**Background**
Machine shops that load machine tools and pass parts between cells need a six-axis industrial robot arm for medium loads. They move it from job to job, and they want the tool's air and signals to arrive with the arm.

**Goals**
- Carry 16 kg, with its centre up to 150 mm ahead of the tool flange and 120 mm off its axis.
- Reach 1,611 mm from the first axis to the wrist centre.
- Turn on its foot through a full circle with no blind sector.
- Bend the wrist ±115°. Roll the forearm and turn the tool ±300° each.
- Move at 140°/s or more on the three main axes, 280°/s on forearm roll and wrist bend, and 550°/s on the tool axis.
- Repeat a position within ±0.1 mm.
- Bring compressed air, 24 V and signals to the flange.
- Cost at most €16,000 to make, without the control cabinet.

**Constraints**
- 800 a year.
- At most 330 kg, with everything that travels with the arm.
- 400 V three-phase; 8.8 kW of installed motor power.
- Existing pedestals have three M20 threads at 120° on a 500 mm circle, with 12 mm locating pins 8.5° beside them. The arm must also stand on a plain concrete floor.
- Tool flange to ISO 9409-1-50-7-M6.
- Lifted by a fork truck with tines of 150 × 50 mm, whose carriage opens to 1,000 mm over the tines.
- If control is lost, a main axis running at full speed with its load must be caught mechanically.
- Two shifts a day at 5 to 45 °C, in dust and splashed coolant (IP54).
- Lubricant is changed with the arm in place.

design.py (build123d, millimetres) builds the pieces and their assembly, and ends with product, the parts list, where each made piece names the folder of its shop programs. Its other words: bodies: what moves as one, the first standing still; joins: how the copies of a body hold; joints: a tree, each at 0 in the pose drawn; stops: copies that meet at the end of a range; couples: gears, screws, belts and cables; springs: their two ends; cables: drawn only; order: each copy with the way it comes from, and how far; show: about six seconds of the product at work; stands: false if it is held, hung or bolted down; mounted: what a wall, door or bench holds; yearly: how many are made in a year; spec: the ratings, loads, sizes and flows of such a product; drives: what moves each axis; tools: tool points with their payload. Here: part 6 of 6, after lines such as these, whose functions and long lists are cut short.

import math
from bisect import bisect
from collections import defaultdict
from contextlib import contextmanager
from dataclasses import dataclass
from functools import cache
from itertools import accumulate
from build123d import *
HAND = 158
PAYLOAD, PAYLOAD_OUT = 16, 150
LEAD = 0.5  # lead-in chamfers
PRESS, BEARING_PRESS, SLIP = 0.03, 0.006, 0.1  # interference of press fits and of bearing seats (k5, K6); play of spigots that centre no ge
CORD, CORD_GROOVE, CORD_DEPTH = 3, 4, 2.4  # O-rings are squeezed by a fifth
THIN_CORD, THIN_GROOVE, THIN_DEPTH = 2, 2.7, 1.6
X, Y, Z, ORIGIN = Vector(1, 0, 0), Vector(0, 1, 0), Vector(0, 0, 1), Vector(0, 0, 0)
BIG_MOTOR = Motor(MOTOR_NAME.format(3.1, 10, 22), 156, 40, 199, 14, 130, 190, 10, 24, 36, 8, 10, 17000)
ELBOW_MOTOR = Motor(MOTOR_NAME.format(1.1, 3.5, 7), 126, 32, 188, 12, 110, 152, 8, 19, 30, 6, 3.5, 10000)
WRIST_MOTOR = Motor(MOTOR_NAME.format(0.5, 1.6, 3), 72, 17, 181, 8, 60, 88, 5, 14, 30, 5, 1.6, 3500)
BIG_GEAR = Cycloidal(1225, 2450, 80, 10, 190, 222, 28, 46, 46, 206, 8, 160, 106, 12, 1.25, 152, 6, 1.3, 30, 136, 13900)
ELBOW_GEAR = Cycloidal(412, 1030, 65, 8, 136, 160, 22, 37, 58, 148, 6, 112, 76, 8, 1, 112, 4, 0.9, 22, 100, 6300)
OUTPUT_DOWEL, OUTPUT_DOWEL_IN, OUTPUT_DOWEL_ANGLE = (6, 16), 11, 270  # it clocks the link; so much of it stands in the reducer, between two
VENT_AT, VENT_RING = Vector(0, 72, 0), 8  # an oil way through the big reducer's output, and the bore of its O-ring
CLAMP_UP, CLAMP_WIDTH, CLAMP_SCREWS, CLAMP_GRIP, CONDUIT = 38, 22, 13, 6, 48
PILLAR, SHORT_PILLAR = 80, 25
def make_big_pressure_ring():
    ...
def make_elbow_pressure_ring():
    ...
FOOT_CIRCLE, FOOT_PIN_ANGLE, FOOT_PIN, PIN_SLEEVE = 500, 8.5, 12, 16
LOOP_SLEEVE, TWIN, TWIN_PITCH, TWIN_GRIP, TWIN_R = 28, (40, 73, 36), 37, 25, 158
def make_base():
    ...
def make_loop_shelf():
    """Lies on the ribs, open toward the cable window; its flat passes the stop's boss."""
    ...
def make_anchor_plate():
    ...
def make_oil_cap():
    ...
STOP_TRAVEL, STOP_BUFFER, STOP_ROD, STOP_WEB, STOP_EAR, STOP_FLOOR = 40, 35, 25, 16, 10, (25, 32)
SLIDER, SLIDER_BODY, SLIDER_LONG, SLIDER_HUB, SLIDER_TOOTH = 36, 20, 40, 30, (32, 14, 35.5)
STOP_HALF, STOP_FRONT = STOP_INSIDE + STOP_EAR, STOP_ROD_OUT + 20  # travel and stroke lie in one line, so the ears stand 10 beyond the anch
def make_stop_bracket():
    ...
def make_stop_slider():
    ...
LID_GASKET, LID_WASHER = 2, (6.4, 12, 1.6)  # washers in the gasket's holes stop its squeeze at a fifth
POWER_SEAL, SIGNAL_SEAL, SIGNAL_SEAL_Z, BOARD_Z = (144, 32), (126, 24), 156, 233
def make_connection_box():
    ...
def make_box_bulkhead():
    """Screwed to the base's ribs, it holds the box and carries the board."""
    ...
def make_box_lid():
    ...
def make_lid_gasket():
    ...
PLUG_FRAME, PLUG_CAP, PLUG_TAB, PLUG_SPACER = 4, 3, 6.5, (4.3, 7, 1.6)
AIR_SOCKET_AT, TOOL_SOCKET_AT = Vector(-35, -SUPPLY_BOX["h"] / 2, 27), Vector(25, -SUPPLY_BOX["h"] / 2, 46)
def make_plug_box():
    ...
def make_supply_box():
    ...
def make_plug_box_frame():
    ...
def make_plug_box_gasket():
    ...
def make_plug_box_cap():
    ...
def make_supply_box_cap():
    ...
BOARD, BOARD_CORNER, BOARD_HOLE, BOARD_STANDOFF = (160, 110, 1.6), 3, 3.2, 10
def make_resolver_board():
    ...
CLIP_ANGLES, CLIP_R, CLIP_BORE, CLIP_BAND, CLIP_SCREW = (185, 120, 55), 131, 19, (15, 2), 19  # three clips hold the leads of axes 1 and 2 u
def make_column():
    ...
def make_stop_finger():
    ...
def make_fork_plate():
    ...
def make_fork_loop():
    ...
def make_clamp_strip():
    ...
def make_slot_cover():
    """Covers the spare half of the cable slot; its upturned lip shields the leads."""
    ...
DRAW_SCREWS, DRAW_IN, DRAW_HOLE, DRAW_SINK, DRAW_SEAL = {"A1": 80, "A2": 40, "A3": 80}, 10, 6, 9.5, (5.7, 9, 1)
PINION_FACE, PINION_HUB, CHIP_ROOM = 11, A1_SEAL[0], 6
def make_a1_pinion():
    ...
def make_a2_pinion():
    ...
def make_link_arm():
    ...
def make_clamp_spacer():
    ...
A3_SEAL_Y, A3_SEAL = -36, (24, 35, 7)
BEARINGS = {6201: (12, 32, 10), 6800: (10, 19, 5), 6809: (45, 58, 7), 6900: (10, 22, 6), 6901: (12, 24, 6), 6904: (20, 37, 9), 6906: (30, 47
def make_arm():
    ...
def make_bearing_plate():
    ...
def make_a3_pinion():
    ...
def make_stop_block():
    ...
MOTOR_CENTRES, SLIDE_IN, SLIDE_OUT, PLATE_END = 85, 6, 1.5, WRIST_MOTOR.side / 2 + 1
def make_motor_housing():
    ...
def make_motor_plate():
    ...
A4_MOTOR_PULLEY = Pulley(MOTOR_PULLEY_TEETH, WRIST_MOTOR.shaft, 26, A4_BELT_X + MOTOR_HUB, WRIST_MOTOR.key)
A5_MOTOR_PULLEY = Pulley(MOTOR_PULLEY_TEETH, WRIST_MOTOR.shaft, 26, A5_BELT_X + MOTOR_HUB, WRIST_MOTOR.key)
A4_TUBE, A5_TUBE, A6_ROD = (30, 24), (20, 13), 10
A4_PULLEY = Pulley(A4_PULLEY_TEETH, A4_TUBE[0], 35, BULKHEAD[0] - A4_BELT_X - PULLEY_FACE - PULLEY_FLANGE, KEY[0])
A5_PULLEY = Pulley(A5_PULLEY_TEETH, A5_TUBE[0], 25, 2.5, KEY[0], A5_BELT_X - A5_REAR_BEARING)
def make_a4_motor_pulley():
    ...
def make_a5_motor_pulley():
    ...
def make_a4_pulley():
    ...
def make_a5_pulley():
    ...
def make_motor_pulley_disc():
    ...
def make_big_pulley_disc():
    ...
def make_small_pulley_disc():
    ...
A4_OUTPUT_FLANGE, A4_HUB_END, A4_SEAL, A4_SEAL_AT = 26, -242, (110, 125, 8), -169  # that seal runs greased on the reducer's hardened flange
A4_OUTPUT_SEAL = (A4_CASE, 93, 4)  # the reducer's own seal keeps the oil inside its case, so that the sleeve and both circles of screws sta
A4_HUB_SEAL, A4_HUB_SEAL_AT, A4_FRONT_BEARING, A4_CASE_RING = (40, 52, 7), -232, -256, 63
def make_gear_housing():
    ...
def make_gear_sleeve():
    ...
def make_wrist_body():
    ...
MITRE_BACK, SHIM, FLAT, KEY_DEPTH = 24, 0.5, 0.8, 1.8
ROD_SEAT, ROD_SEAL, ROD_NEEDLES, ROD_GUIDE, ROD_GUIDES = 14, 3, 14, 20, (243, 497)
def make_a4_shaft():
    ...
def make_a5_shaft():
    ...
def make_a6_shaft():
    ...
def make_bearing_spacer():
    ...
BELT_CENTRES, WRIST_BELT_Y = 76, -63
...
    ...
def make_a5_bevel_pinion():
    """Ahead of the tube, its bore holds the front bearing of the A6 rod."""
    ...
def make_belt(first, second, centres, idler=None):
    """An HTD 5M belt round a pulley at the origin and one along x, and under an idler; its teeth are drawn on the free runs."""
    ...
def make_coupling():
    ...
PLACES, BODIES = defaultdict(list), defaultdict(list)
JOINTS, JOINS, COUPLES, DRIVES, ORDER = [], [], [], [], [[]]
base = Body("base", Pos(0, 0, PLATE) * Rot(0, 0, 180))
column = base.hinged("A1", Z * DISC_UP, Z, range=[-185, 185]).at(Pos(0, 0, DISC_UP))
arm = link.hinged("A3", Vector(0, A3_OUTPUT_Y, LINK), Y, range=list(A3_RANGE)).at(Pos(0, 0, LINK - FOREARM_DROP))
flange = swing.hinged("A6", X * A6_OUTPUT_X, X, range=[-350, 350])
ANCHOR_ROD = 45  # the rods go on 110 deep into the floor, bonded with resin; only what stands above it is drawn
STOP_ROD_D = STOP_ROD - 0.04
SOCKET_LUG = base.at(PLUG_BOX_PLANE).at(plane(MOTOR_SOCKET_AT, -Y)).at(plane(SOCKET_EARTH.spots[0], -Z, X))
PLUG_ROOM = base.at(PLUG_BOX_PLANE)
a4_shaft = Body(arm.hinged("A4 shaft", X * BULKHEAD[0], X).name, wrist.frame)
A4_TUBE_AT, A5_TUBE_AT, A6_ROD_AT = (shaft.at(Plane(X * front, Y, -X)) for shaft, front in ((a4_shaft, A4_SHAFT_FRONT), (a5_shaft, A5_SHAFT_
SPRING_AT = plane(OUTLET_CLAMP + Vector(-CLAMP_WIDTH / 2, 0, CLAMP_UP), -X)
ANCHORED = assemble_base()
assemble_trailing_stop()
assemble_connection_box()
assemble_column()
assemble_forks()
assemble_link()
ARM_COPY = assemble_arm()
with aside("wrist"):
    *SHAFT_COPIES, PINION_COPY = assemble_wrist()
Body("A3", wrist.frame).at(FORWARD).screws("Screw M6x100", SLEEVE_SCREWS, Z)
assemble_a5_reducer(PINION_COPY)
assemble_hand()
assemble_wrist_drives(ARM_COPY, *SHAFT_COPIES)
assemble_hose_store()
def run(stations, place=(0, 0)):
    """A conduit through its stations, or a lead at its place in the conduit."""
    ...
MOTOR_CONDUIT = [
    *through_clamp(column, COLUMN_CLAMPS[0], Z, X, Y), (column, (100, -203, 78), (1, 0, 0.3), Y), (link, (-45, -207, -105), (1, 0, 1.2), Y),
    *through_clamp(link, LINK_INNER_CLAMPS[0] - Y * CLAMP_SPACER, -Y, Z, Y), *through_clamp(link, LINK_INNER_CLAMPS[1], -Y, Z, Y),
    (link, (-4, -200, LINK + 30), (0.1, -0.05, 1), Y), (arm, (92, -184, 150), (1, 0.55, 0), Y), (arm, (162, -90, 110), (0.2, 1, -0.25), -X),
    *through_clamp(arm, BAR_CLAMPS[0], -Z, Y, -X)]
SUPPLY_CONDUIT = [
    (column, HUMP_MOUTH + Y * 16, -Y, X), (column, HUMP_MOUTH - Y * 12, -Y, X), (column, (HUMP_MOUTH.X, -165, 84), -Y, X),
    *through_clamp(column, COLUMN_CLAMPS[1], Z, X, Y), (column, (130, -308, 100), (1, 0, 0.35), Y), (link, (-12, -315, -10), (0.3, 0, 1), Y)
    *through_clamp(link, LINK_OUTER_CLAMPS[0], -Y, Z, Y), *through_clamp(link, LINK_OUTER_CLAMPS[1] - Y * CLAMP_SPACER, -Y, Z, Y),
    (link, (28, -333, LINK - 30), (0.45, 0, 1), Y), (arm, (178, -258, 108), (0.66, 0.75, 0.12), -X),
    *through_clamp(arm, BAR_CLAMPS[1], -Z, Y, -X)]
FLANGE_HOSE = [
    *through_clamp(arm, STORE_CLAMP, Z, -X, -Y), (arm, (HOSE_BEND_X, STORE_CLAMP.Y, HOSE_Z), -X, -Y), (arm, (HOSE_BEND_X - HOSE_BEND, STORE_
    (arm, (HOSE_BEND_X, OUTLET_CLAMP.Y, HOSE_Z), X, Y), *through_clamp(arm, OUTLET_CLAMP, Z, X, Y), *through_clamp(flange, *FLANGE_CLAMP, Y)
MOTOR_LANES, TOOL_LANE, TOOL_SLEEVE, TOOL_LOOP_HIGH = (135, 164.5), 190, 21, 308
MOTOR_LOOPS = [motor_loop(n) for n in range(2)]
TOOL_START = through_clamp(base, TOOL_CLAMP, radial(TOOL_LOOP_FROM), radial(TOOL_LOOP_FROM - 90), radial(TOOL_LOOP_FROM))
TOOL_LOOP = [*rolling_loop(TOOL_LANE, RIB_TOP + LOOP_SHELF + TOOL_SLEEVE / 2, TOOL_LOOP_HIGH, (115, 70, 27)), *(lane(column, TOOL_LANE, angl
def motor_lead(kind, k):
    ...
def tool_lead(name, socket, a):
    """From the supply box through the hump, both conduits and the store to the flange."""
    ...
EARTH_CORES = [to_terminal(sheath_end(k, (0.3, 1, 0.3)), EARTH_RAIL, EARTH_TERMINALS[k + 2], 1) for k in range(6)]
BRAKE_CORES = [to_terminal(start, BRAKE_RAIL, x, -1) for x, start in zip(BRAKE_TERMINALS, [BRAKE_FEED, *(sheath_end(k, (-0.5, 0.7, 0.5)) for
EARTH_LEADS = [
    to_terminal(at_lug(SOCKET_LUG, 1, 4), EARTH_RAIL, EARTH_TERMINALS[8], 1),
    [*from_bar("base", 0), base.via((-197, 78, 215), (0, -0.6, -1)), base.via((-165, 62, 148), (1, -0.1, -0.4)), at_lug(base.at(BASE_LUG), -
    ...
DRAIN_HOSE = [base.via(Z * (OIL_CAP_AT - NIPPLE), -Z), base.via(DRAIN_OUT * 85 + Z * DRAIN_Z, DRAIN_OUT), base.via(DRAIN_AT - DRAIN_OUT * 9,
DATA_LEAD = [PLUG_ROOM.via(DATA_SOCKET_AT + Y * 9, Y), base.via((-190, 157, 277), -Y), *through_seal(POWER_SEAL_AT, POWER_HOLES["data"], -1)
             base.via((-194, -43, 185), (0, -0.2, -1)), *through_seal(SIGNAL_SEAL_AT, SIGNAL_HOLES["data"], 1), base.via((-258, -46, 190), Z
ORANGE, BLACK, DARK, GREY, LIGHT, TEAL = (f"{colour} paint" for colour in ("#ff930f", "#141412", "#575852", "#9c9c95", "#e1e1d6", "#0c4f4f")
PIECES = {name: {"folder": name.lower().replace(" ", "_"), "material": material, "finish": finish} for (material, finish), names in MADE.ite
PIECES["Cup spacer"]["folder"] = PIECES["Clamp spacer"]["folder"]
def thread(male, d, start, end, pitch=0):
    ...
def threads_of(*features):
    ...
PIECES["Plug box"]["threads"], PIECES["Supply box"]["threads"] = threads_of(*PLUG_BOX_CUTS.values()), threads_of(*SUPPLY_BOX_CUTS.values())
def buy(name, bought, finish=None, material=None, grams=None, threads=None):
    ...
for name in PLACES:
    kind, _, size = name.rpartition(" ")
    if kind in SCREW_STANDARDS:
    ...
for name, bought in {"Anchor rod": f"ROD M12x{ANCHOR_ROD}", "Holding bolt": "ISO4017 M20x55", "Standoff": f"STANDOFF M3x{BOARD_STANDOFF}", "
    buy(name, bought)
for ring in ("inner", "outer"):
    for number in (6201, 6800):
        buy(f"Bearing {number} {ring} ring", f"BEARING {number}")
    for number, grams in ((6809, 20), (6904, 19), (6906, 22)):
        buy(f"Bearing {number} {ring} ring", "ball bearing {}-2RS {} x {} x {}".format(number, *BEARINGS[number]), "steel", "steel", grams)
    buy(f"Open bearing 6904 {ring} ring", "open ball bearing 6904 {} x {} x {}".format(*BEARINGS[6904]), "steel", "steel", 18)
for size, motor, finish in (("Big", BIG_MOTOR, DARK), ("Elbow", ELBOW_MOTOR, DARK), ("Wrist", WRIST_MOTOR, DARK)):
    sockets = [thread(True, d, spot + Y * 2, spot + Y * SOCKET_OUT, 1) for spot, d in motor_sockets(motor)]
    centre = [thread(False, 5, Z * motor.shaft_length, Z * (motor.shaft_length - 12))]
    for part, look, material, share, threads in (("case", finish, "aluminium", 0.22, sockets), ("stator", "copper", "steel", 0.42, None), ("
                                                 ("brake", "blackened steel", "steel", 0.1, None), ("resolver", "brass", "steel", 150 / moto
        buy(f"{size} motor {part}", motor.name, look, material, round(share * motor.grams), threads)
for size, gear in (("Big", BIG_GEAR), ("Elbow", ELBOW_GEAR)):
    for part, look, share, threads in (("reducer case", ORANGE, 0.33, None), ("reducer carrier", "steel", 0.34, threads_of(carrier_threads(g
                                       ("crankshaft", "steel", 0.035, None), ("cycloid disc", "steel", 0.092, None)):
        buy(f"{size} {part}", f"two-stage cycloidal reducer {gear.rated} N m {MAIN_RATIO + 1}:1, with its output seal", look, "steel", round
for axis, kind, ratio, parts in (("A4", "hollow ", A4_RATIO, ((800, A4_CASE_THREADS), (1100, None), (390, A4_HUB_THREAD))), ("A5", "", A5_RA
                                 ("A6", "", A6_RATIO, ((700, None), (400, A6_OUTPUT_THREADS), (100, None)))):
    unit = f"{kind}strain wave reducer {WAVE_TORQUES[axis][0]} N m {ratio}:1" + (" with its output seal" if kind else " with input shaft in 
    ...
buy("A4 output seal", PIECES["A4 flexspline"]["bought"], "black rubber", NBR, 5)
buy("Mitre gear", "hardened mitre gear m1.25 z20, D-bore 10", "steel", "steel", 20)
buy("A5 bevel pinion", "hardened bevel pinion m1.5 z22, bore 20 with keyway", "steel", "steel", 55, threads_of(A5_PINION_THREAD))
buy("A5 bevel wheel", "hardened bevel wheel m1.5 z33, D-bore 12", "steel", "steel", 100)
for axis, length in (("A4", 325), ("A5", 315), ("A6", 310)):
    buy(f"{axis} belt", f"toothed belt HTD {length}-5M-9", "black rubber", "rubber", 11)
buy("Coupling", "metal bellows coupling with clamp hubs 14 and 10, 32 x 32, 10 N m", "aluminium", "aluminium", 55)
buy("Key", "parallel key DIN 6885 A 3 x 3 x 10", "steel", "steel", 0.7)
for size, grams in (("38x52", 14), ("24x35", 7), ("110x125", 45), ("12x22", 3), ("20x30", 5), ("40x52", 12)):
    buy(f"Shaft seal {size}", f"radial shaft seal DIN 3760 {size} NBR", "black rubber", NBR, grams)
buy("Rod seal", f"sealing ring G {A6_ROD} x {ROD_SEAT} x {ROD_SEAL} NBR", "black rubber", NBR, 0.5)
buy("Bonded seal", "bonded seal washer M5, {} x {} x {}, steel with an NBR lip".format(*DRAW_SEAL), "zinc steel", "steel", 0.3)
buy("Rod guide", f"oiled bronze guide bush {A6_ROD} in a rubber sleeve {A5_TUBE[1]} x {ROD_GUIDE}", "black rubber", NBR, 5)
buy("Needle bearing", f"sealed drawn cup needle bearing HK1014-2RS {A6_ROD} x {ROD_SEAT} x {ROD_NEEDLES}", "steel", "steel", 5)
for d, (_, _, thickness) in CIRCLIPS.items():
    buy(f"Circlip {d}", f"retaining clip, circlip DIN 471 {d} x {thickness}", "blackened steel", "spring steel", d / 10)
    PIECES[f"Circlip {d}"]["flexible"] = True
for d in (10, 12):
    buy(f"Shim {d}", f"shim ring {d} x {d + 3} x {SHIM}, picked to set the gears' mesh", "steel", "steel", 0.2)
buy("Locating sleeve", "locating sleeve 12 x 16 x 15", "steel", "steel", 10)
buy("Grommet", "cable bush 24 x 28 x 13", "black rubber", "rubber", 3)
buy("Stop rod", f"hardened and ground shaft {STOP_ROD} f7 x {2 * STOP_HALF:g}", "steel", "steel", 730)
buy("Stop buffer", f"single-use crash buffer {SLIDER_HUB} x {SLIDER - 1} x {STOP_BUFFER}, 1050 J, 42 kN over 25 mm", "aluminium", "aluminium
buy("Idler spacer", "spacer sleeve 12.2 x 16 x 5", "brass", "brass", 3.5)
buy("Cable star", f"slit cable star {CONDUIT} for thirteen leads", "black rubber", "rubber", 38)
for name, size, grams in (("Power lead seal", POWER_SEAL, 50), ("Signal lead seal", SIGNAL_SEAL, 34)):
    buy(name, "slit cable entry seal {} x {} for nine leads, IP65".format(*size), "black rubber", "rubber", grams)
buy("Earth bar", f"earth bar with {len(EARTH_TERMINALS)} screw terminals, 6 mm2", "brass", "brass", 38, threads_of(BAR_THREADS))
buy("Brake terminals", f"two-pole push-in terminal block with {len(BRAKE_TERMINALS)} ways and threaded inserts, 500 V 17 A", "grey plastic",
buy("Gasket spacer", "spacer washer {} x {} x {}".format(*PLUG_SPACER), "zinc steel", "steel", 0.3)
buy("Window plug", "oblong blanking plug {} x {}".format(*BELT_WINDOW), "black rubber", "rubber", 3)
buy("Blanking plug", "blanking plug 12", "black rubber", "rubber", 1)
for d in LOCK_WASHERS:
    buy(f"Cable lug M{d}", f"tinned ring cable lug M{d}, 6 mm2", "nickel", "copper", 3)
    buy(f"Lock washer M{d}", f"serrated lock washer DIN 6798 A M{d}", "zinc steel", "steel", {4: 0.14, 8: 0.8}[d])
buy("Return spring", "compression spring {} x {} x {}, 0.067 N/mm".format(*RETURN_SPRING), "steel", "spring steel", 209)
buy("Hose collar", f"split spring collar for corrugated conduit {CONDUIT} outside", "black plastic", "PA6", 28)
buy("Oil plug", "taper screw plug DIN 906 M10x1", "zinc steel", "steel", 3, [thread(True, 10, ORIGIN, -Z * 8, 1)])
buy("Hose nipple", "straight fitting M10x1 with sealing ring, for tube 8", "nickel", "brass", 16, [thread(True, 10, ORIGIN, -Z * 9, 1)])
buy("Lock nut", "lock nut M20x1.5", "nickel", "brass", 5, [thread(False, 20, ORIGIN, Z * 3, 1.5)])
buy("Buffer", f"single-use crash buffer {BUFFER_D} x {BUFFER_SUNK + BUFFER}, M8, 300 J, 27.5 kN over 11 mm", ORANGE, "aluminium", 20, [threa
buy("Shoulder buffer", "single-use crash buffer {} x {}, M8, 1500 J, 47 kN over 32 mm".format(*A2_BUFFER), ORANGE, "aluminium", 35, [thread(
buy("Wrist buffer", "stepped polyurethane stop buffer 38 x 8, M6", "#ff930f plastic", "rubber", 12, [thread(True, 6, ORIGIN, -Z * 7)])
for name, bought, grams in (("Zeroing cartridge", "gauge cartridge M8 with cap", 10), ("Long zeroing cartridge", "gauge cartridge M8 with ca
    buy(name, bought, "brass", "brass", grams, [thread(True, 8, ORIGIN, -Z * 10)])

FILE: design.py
for name, length in (("Pillar", PILLAR), ("Short pillar", SHORT_PILLAR)):
    buy(name, f"hexagon spacer M6 x {length}, male and female", "zinc steel", "steel", round(0.66 * length), [thread(True, 6, ORIGIN, -Z * PILLAR_STUD), thread(False, 6, Z * length, Z * (length - 14))])
buy("Conduit clamp", f"two-shell holder with locking ribs for corrugated conduit {CONDUIT} outside", "black plastic", "PA6", 48)
buy("Conduit guide", f"holder with sliding bore for corrugated conduit {CONDUIT} outside", "black plastic", "PA6", 46)
buy("Spring holder", f"holder with sliding bore and spring cup for corrugated conduit {CONDUIT} outside", "black plastic", "PA6", 50)
buy("Twin clamp", f"two-shell twin holder with locking ribs for corrugated conduit {LOOP_SLEEVE} outside", "black plastic", "PA6", 50)
buy("Lead clip", f"rubber-lined P-clip DIN 3016 {CLIP_BORE} x {CLIP_BAND[0]}", "zinc steel", "steel", 12)
buy("Motor socket", "bulkhead housing 10B with gasket and modular insert, 22 poles and earth, 500 V 16 A", LIGHT, "aluminium", 190, threads_of(SOCKET_EARTH))
for name, bought, grams in (("Data socket", "17-pole panel socket M23", 45), ("Air coupling", "bulkhead air coupling 10 bar", 60), ("Drain coupling", "self-sealing bulkhead oil coupling", 60),
                            ("Tool socket", "19-pole panel socket with cap and latch, 24 V 8 A", 110)):
    buy(name, bought, "nickel", "brass", grams, [thread(True, 20, ORIGIN, -Z * 9, 1.5)])
for name, d, bought in (("Power plug", POWER_PLUG, "keyed angled power plug M23, 630 V 28 A"), ("Resolver plug", RESOLVER_PLUG, "keyed angled signal plug M17")):
    buy(name, bought, "nickel", "zinc", 4 * d, [thread(False, d, Z * 2, Z * SOCKET_OUT, 1)])


def copies(name, piece):
    return [place * piece for place in PLACES[name]]


if __name__ == "__main__":
    assembly = Compound(children=[
        *copies("Base", make_base()),  # Base
        *copies("Anchor plate", make_anchor_plate()),  # Anchor plate
        *copies("Loop shelf", make_loop_shelf()),  # Loop shelf
        *copies("Oil cap", make_oil_cap()),  # Oil cap
        *copies("Stop bracket", make_stop_bracket()),  # Stop bracket
        *copies("Stop slider", make_stop_slider()),  # Stop slider
        *copies("Connection box", make_connection_box()),  # Connection box
        *copies("Box bulkhead", make_box_bulkhead()),  # Box bulkhead
        *copies("Plug box", make_plug_box()),  # Plug box
        *copies("Plug box frame", make_plug_box_frame()),  # Plug box frame
        *copies("Plug box gasket", make_plug_box_gasket()),  # Plug box gasket
        *copies("Plug box cap", make_plug_box_cap()),  # Plug box cap
        *copies("Supply box", make_supply_box()),  # Supply box
        *copies("Supply box cap", make_supply_box_cap()),  # Supply box cap
        *copies("Box lid", make_box_lid()),  # Box lid
        *copies("Lid gasket", make_lid_gasket()),  # Lid gasket
        *copies("Resolver board", make_resolver_board()),  # Resolver board
        *copies("Column", make_column()),  # Column
        *copies("Stop finger", make_stop_finger()),  # Stop finger
        *copies("Fork plate", make_fork_plate()),  # Fork plate
        *copies("Fork loop", make_fork_loop()),  # Fork loop
        *copies("Clamp strip", make_clamp_strip()),  # Clamp strip
        *copies("Slot cover", make_slot_cover()),  # Slot cover
        *copies("A1 pinion", make_a1_pinion()),  # A1 pinion
        *copies("A2 pinion", make_a2_pinion()),  # A2 pinion
        *copies("Big pressure ring", make_big_pressure_ring()),  # Big pressure ring
        *copies("Elbow pressure ring", make_elbow_pressure_ring()),  # Elbow pressure ring
        *copies("Link arm", make_link_arm()),  # Link arm
        *copies("Clamp spacer", make_clamp_spacer()),  # Clamp spacer
        *copies("Cup spacer", make_clamp_spacer()),  # Cup spacer
        *copies("Arm", make_arm()),  # Arm
        *copies("Bearing plate", make_bearing_plate()),  # Bearing plate
        *copies("A3 pinion", make_a3_pinion()),  # A3 pinion
        *copies("Stop block", make_stop_block()),  # Stop block
        *copies("Motor housing", make_motor_housing()),  # Motor housing
        *copies("Motor plate", make_motor_plate()),  # Motor plate
        *copies("A4 motor pulley", make_a4_motor_pulley()),  # A4 motor pulley
        *copies("A5 motor pulley", make_a5_motor_pulley()),  # A5 motor pulley
        *copies("A4 pulley", make_a4_pulley()),  # A4 pulley
        *copies("A5 pulley", make_a5_pulley()),  # A5 pulley
        *copies("Motor pulley disc", make_motor_pulley_disc()),  # Motor pulley disc
        *copies("Gear housing", make_gear_housing()),  # Gear housing
        *copies("Gear sleeve", make_gear_sleeve()),  # Gear sleeve
        *copies("Wrist body", make_wrist_body()),  # Wrist body
        *copies("A4 shaft", make_a4_shaft()),  # A4 shaft
        *copies("A5 shaft", make_a5_shaft()),  # A5 shaft
        *copies("A6 shaft", make_a6_shaft()),  # A6 shaft
        *copies("Bearing spacer", make_bearing_spacer()),  # Bearing spacer
        *copies("Cross shaft", make_cross_shaft()),  # Cross shaft
        *copies("Retainer", make_retainer()),  # Retainer
        *copies("Idler stud", make_idler_stud()),  # Idler stud
        *copies("Big pulley", make_big_pulley()),  # Big pulley
        *copies("Small pulley", make_small_pulley()),  # Small pulley
        *copies("Big pulley disc", make_big_pulley_disc()),  # Big pulley disc
        *copies("Small pulley disc", make_small_pulley_disc()),  # Small pulley disc
        *copies("Swing housing", make_swing_housing()),  # Swing housing
        *copies("Belt case", make_belt_case()),  # Belt case
        *copies("Cover gasket", make_cover_gasket()),  # Cover gasket
        *copies("Belt cover", make_belt_cover()),  # Belt cover
        *copies("Tool flange", make_tool_flange()),  # Tool flange
        *copies("Hose holder", make_hose_holder()),  # Hose holder
        *copies("Holder cap", make_holder_cap()),  # Holder cap
        *copies("Carrier plate", make_carrier_plate()),  # Carrier plate
        *copies("Hose guide", make_hose_guide()),  # Hose guide
        *copies("Cross bar", make_cross_bar()),  # Cross bar
        *copies("Side bracket", make_side_bracket()),  # Side bracket
        *copies("Plug bracket", make_plug_bracket()),  # Plug bracket
        *copies("Hose tray", make_hose_tray()),  # Hose tray
        *copies("Store cover", make_store_cover()),  # Store cover
        *copies("Mouth frame", make_mouth_frame()),  # Mouth frame
        *copies("Anchor rod", make_set_screw(12, ANCHOR_ROD)),  # Anchor rod
        *copies("Washer M12", make_ring(13, 24, 2.5)),  # Washer M12
        *copies("Nut M12", make_nut(12, 18, 10.8)),  # Nut M12
        *copies("Locating sleeve", make_ring(FOOT_PIN, PIN_SLEEVE - 0.02, 15, 0.5)),  # Locating sleeve
        *copies("Washer M20", make_ring(21, 37, 3)),  # Washer M20
        *copies("Holding bolt", make_hexagon_screw(20, 55, 30, 12.5)),  # Holding bolt
        *copies("O-ring 184", make_o_ring(184, CORD)),  # O-ring 184
        *copies("Hose nipple", make_hose_nipple()),  # Hose nipple
        *copies("Drain coupling", make_round_socket(24, 21, 27)),  # Drain coupling
        *copies("Conduit clamp", make_conduit_clamp()),  # Conduit clamp
        *copies("Conduit guide", make_conduit_guide()),  # Conduit guide
        *copies("Spring holder", make_spring_holder()),  # Spring holder
        *copies("Twin clamp", make_twin_clamp()),  # Twin clamp
        *copies("Lead clip", make_lead_clip()),  # Lead clip
        *copies("Cable star", make_cable_star()),  # Cable star
        *copies("Cable lug M8", make_cable_lug(8)),  # Cable lug M8
        *copies("Lock washer M8", make_ring(*LOCK_WASHERS[8])),  # Lock washer M8
        *copies("Earth screw", make_button_screw(8, 12)),  # Earth screw
        *copies("Stop buffer", make_ring(SLIDER_HUB - 2 * PRESS, SLIDER - 1, STOP_BUFFER, LEAD)),  # Stop buffer
        *copies("Stop rod", make_ring(0, STOP_ROD_D, 2 * STOP_HALF, 0.5)),  # Stop rod
        *copies("Pillar", make_pillar(PILLAR)),  # Pillar
        *copies("Short pillar", make_pillar(SHORT_PILLAR)),  # Short pillar
        *copies("Clinch nut", make_clinch_nut()),  # Clinch nut
        *copies("Earth bar", make_earth_bar()),  # Earth bar
        *copies("Brake terminals", make_brake_terminals()),  # Brake terminals
        *copies("Gasket spacer", make_ring(*PLUG_SPACER)),  # Gasket spacer
        *copies("Power lead seal", make_lead_seal(POWER_SEAL, POWER_HOLES)),  # Power lead seal
        *copies("Signal lead seal", make_lead_seal(SIGNAL_SEAL, SIGNAL_HOLES)),  # Signal lead seal
        *copies("Motor socket", make_motor_socket()),  # Motor socket
        *copies("Cable lug M4", make_cable_lug(4)),  # Cable lug M4
        *copies("Lock washer M4", make_ring(*LOCK_WASHERS[4])),  # Lock washer M4
        *copies("Data socket", make_round_socket(24, 22, 22)),  # Data socket
        *copies("Lock nut", make_nut(20, 24, 3)),  # Lock nut
        *copies("Air coupling", make_air_coupling()),  # Air coupling
        *copies("Tool socket", make_tool_socket()),  # Tool socket
        *copies("Standoff", make_ring(3, 4.2, BOARD_STANDOFF)),  # Standoff
        *copies("Washer M6", make_ring(*LID_WASHER)),  # Washer M6
        *copies("Big reducer case", make_gear_case(BIG_GEAR)),  # Big reducer case
        *copies("Big reducer carrier", make_gear_carrier(BIG_GEAR)),  # Big reducer carrier
        *copies("Big main bearing", make_main_bearing(BIG_GEAR)),  # Big main bearing
        *copies("Big crankshaft", make_crank(BIG_GEAR)),  # Big crankshaft
        *copies("Big cycloid disc", make_cycloid_disc(BIG_GEAR)),  # Big cycloid disc
        *copies("Shaft seal 38x52", make_shaft_seal(PINION_HUB, 52, 7)),  # Shaft seal 38x52
        *copies("O-ring 50", make_o_ring(50, CORD)),  # O-ring 50
        *copies("O-ring 94", make_o_ring(94, CORD)),  # O-ring 94
        *copies("O-ring 8x2", make_o_ring(VENT_RING, THIN_CORD)),  # O-ring 8x2
        *copies("O-ring 28x2", make_o_ring(RETAINER_RING, THIN_CORD)),  # O-ring 28x2
        *copies("O-ring 35x2", make_o_ring(CASE_RING, THIN_CORD)),  # O-ring 35x2
        *copies("O-ring 63x2", make_o_ring(A4_CASE_RING, THIN_CORD)),  # O-ring 63x2
        *copies("Oil plug", make_set_screw(10, 8)),  # Oil plug
        *copies("Zeroing cartridge", make_zeroing_cartridge()),  # Zeroing cartridge
        *copies("Long zeroing cartridge", make_zeroing_cartridge(A5_ZERO.Y - A5_FLANGE_TO - 1)),  # Long zeroing cartridge
        *copies("Big motor case", make_motor_case(BIG_MOTOR)),  # Big motor case
        *copies("Big motor stator", make_stator(BIG_MOTOR)),  # Big motor stator
        *copies("Big motor brake", make_brake(BIG_MOTOR)),  # Big motor brake
        *copies("Big motor resolver", make_resolver(BIG_MOTOR)),  # Big motor resolver
        *copies("Big motor rotor", make_rotor(BIG_MOTOR)),  # Big motor rotor
        *copies("Bonded seal", make_ring(*DRAW_SEAL)),  # Bonded seal
        *copies("Power plug", make_motor_plug(POWER_PLUG)),  # Power plug
        *copies("Resolver plug", make_motor_plug(RESOLVER_PLUG)),  # Resolver plug
        *copies("Nut M6", make_nut(6, 10, 5.2)),  # Nut M6
        *copies("Buffer", make_buffer()),  # Buffer
        *copies("Shoulder buffer", make_shoulder_buffer()),  # Shoulder buffer
        *copies("Shaft seal 24x35", make_shaft_seal(*A3_SEAL)),  # Shaft seal 24x35
        *copies("Elbow reducer case", make_gear_case(ELBOW_GEAR)),  # Elbow reducer case
        *copies("Elbow reducer carrier", make_gear_carrier(ELBOW_GEAR)),  # Elbow reducer carrier
        *copies("Elbow main bearing", make_main_bearing(ELBOW_GEAR)),  # Elbow main bearing
        *copies("Elbow crankshaft", make_crank(ELBOW_GEAR)),  # Elbow crankshaft
        *copies("Elbow cycloid disc", make_cycloid_disc(ELBOW_GEAR)),  # Elbow cycloid disc
        *copies("O-ring 130", make_o_ring(130, CORD)),  # O-ring 130
        *copies("Elbow motor case", make_motor_case(ELBOW_MOTOR)),  # Elbow motor case
        *copies("Elbow motor stator", make_stator(ELBOW_MOTOR)),  # Elbow motor stator
        *copies("Elbow motor brake", make_brake(ELBOW_MOTOR)),  # Elbow motor brake
        *copies("Elbow motor resolver", make_resolver(ELBOW_MOTOR)),  # Elbow motor resolver
        *copies("Elbow motor rotor", make_rotor(ELBOW_MOTOR)),  # Elbow motor rotor
        *copies("Wrist buffer", make_wrist_buffer()),  # Wrist buffer
        *copies("Rod guide", make_ring(A6_ROD + SLIP, A5_TUBE[1] + 0.3, ROD_GUIDE, 0.5)),  # Rod guide
        *copies("Rod seal", make_ring(A6_ROD - 0.4, ROD_SEAT + 0.2, ROD_SEAL, 0.3)),  # Rod seal
        *copies("Needle bearing", make_ring(A6_ROD + 0.02, ROD_SEAT, ROD_NEEDLES, 0.3)),  # Needle bearing
        *copies("Circlip 20", make_circlip(20)),  # Circlip 20
        *copies("Circlip 30", make_circlip(30)),  # Circlip 30
        *copies("Shim 10", make_ring(10, 13, SHIM)),  # Shim 10
        *copies("Shim 12", make_ring(12, 15, SHIM)),  # Shim 12
        *copies("Bearing 6904 outer ring", make_bearing_ring(*BEARINGS[6904], inner=False)),  # Bearing 6904 outer ring
        *copies("Bearing 6904 inner ring", make_bearing_ring(*BEARINGS[6904], inner=True)),  # Bearing 6904 inner ring
        *copies("Open bearing 6904 outer ring", make_bearing_ring(*BEARINGS[6904], inner=False)),  # Open bearing 6904 outer ring
        *copies("Open bearing 6904 inner ring", make_bearing_ring(*BEARINGS[6904], inner=True)),  # Open bearing 6904 inner ring
        *copies("A5 bevel pinion", make_a5_bevel_pinion()),  # A5 bevel pinion
        *copies("Mitre gear", make_mitre_gear()),  # Mitre gear

        *copies("Bearing 6201 outer ring", make_bearing_ring(*BEARINGS[6201], inner=False)),  # Bearing 6201 outer ring
        *copies("Bearing 6201 inner ring", make_bearing_ring(*BEARINGS[6201], inner=True)),  # Bearing 6201 inner ring
        *copies("A5 circular spline", make_a5_circular_spline()),  # A5 circular spline
        *copies("A5 flexspline", make_a5_flexspline()),  # A5 flexspline
        *copies("A5 wave generator", make_a5_wave_generator()),  # A5 wave generator
        *copies("A5 input bearing outer ring", make_bearing_ring(*BEARINGS[6901], inner=False)),  # A5 input bearing outer ring
        *copies("A5 input bearing inner ring", make_bearing_ring(*BEARINGS[6901], inner=True)),  # A5 input bearing inner ring
        *copies("A5 bevel wheel", make_a5_bevel_wheel()),  # A5 bevel wheel
        *copies("A4 circular spline", make_a4_circular_spline()),  # A4 circular spline
        *copies("A4 flexspline", make_a4_flexspline()),  # A4 flexspline
        *copies("A4 wave generator", make_a4_wave_generator()),  # A4 wave generator
        *copies("A4 output seal", make_shaft_seal(*A4_OUTPUT_SEAL, wall=1)),  # A4 output seal
        *copies("Shaft seal 20x30", make_shaft_seal(*A4_INNER_SEAL)),  # Shaft seal 20x30
        *copies("Shaft seal 40x52", make_shaft_seal(*A4_HUB_SEAL)),  # Shaft seal 40x52
        *copies("Shaft seal 110x125", make_shaft_seal(*A4_SEAL)),  # Shaft seal 110x125
        *copies("Dowel 4x10", make_ring(0, 4, 10, 0.4)),  # Dowel 4x10
        *copies("Dowel 6x16", make_ring(0, *OUTPUT_DOWEL, 0.6)),  # Dowel 6x16
        *copies("A6 circular spline", make_a6_circular_spline()),  # A6 circular spline
        *copies("A6 flexspline", make_a6_flexspline()),  # A6 flexspline
        *copies("A6 wave generator", make_a6_wave_generator()),  # A6 wave generator
        *copies("A6 input bearing outer ring", make_bearing_ring(*BEARINGS[6900], inner=False)),  # A6 input bearing outer ring
        *copies("A6 input bearing inner ring", make_bearing_ring(*BEARINGS[6900], inner=True)),  # A6 input bearing inner ring
        *copies("Shaft seal 12x22", make_shaft_seal(*CROSS_SEAL)),  # Shaft seal 12x22
        *copies("Bearing 6809 outer ring", make_bearing_ring(*BEARINGS[6809], inner=False)),  # Bearing 6809 outer ring
        *copies("Bearing 6809 inner ring", make_bearing_ring(*BEARINGS[6809], inner=True)),  # Bearing 6809 inner ring
        *copies("Key", make_key()),  # Key
        *copies("A6 belt", make_belt(BIG_PULLEY, SMALL_PULLEY, BELT_CENTRES, IDLER_AT)),  # A6 belt
        *copies("Bearing 6800 outer ring", make_bearing_ring(*BEARINGS[6800], inner=False)),  # Bearing 6800 outer ring
        *copies("Bearing 6800 inner ring", make_bearing_ring(*BEARINGS[6800], inner=True)),  # Bearing 6800 inner ring
        *copies("Idler spacer", make_ring(IDLER_BORE + 0.2, 16, 5)),  # Idler spacer
        *copies("Washer M4", make_ring(*COVER_WASHER)),  # Washer M4
        *copies("Bearing 6906 outer ring", make_bearing_ring(*BEARINGS[6906], inner=False)),  # Bearing 6906 outer ring
        *copies("Bearing 6906 inner ring", make_bearing_ring(*BEARINGS[6906], inner=True)),  # Bearing 6906 inner ring
        *copies("Coupling", make_coupling()),  # Coupling
        *copies("Wrist motor case", make_motor_case(WRIST_MOTOR)),  # Wrist motor case
        *copies("Wrist motor stator", make_stator(WRIST_MOTOR)),  # Wrist motor stator
        *copies("Wrist motor brake", make_brake(WRIST_MOTOR)),  # Wrist motor brake
        *copies("Wrist motor resolver", make_resolver(WRIST_MOTOR)),  # Wrist motor resolver
        *copies("Wrist motor rotor", make_rotor(WRIST_MOTOR)),  # Wrist motor rotor
        *copies("A4 belt", make_belt(A4_MOTOR_PULLEY, A4_PULLEY, MOTOR_CENTRES)),  # A4 belt
        *copies("Washer M5", make_ring(5.3, 10, 1)),  # Washer M5
        *copies("A5 belt", make_belt(A5_MOTOR_PULLEY, A5_PULLEY, MOTOR_CENTRES)),  # A5 belt
        *copies("Blanking plug", make_ring(0, 12.4, 8, 0.5)),  # Blanking plug
        *copies("Window plug", make_window_plug()),  # Window plug
        *copies("Grommet", make_ring(STORE_INLET_D - 4, STORE_INLET_D + 0.4, CARRIER + TRAY, 0.5)),  # Grommet
        *copies("Return spring", make_return_spring()),  # Return spring
        *copies("Hose collar", make_hose_collar()),  # Hose collar
        *copies("Button screw M3x8", make_button_screw(3, 8)),  # Button screw M3x8
        *copies("Button screw M4x8", make_button_screw(4, 8)),  # Button screw M4x8
        *copies("Button screw M4x12", make_button_screw(4, 12)),  # Button screw M4x12
        *copies("Button screw M5x12", make_button_screw(5, 12)),  # Button screw M5x12
        *copies("Button screw M5x25", make_button_screw(5, 25)),  # Button screw M5x25
        *copies("Button screw M5x35", make_button_screw(5, 35)),  # Button screw M5x35
        *copies("Button screw M6x12", make_button_screw(6, 12)),  # Button screw M6x12
        *copies("Button screw M6x16", make_button_screw(6, 16)),  # Button screw M6x16
        *copies("Button screw M6x20", make_button_screw(6, 20)),  # Button screw M6x20
        *copies("Button screw M8x25", make_button_screw(8, 25)),  # Button screw M8x25
        *copies("Screw M3x6", make_cap_screw(3, 6)),  # Screw M3x6
        *copies("Screw M4x8", make_cap_screw(4, 8)),  # Screw M4x8
        *copies("Screw M4x16", make_cap_screw(4, 16)),  # Screw M4x16
        *copies("Screw M4x20", make_cap_screw(4, 20)),  # Screw M4x20
        *copies("Screw M4x25", make_cap_screw(4, 25)),  # Screw M4x25
        *copies("Screw M4x30", make_cap_screw(4, 30)),  # Screw M4x30
        *copies("Screw M4x35", make_cap_screw(4, 35)),  # Screw M4x35
        *copies("Screw M5x14", make_cap_screw(5, 14)),  # Screw M5x14
        *copies("Screw M5x16", make_cap_screw(5, 16)),  # Screw M5x16
        *copies("Screw M5x40", make_cap_screw(5, 40)),  # Screw M5x40
        *copies("Screw M5x80", make_cap_screw(5, 80)),  # Screw M5x80
        *copies("Screw M6x12", make_cap_screw(6, 12)),  # Screw M6x12
        *copies("Screw M6x16", make_cap_screw(6, 16)),  # Screw M6x16
        *copies("Screw M6x20", make_cap_screw(6, 20)),  # Screw M6x20
        *copies("Screw M6x25", make_cap_screw(6, 25)),  # Screw M6x25
        *copies("Screw M6x30", make_cap_screw(6, 30)),  # Screw M6x30
        *copies("Screw M6x35", make_cap_screw(6, 35)),  # Screw M6x35
        *copies("Screw M6x100", make_cap_screw(6, 100)),  # Screw M6x100
        *copies("Screw M8x25", make_cap_screw(8, 25)),  # Screw M8x25
        *copies("Screw M8x35", make_cap_screw(8, 35)),  # Screw M8x35
        *copies("Screw M8x40", make_cap_screw(8, 40)),  # Screw M8x40
        *copies("Screw M10x30", make_cap_screw(10, 30)),  # Screw M10x30
        *copies("Screw M12x30", make_cap_screw(12, 30)),  # Screw M12x30
        *copies("Screw M12x35", make_cap_screw(12, 35)),  # Screw M12x35
        *copies("Screw M12x45", make_cap_screw(12, 45)),  # Screw M12x45
        *copies("Hexagon screw M4x16", make_hexagon_screw(4, 16, 7, 2.8)),  # Hexagon screw M4x16
        *copies("Set screw M4x5", make_set_screw(4, 5)),  # Set screw M4x5
        *copies("Set screw M5x6", make_set_screw(5, 6)),  # Set screw M5x6
    ])

product = {
    "name": "Six-axis industrial robot arm, 16 kg",
    "yearly": 800,
    "pieces": PIECES,
    "bodies": dict(BODIES),
    "joins": JOINS,
    "joints": JOINTS,
    "couples": COUPLES,
    "stops": [{"joint": "trailing stop", "at": way * STOP_TRAVEL, "between": [f"Stop buffer-{k + 1}", "Stop bracket-1"]} for k, way in enumerate((1, -1))],
    "springs": [{"copy": "Return spring-1", "from": [arm.name, arm.point(SPRING_AT.origin)], "to": [arm.name, arm.at(SPRING_AT).point(SPRING_END.origin)]}],
    "drives": DRIVES,
    "tools": [{"on": "Tool flange-1", "at": flange.point(X * (HAND + PAYLOAD_OUT)), "payload_kg": PAYLOAD}],
    # The cabinet (fuses, six servo drives, brake supply, safety relays; its stop button cuts the drives and lets the brakes close) is left out.
    # Motor socket: 3 x 400 V from each drive, 16 A peak for A1 and A2, 9 A for A3, 4 A for A4 to A6; 24 V 4.5 A for the six brakes; earth, with a lead to the earth bar.
    #   One orange lead for each motor carries its three phases from the insert, its earth from the bar, and its brake pair from the brake terminals.
    # Data socket: 24 V 1 A and the RS-485 link of the resolver board, which makes 5 V and 3.3 V from it.
    #   One green lead for each motor carries excitation, sine, cosine and winding temperature to that board.
    # Tool socket: 24 V 8 A and signals; air coupling: 10 bar. Both run through the supply conduit and the flange hose to the tool.
    "cables": [*({"d": CONDUIT, "finish": "#3c3c39 plastic", "through": run(conduit)} for conduit in (MOTOR_CONDUIT, SUPPLY_CONDUIT, FLANGE_HOSE)),
               *({"d": LOOP_SLEEVE, "finish": "#3c3c39 plastic", "through": run(loop)} for loop in MOTOR_LOOPS),
               {"d": TOOL_SLEEVE, "finish": "#3c3c39 plastic", "through": run(TOOL_LOOP)}, *(motor_lead(kind, k) for k in range(6) for kind in ("Power", "Resolver")),
               tool_lead("air", AIR_SOCKET_AT, 7.5), tool_lead("tool", TOOL_SOCKET_AT, -7.5), {"d": DATA_D, "finish": "green rubber", "through": DATA_LEAD},
               *({"d": d, "finish": "#9acd32 plastic", "through": way} for d, ways in ((EARTH_D, EARTH_LEADS), (2.5, EARTH_CORES)) for way in ways),
               *({"d": 3, "finish": "grey plastic", "through": way} for way in BRAKE_CORES), {"d": 8, "finish": "black rubber", "through": DRAIN_HOSE}],
    "order": ORDER[0],
    "show": [{"move": {"A1": -50, "A2": 35, "A3": 5, "A5": 50}, "seconds": 1.3}, {"move": {"A2": 48, "A3": 8, "A5": 34, "A6": 60}, "seconds": 0.7},
             {"move": {"A1": 0, "A2": 0, "A3": -15, "A5": 70, "A6": 0}, "seconds": 1.2}, {"move": {"A1": 55, "A2": 25, "A3": -25, "A4": 80, "A5": -65, "A6": -80}, "seconds": 1.4},
             {"move": {"A1": 0, "A2": 0, "A3": 0, "A4": 0, "A5": 0, "A6": 0}, "seconds": 1.4}],
    "stands": False,
    "mounted": ANCHORED,
    "spec": {"grams": 298000, "volts": 400, "watts": 8800, "mates": [["Tool flange-1", "PCD 50"], ["Base-1", "PCD 500"]]},
}
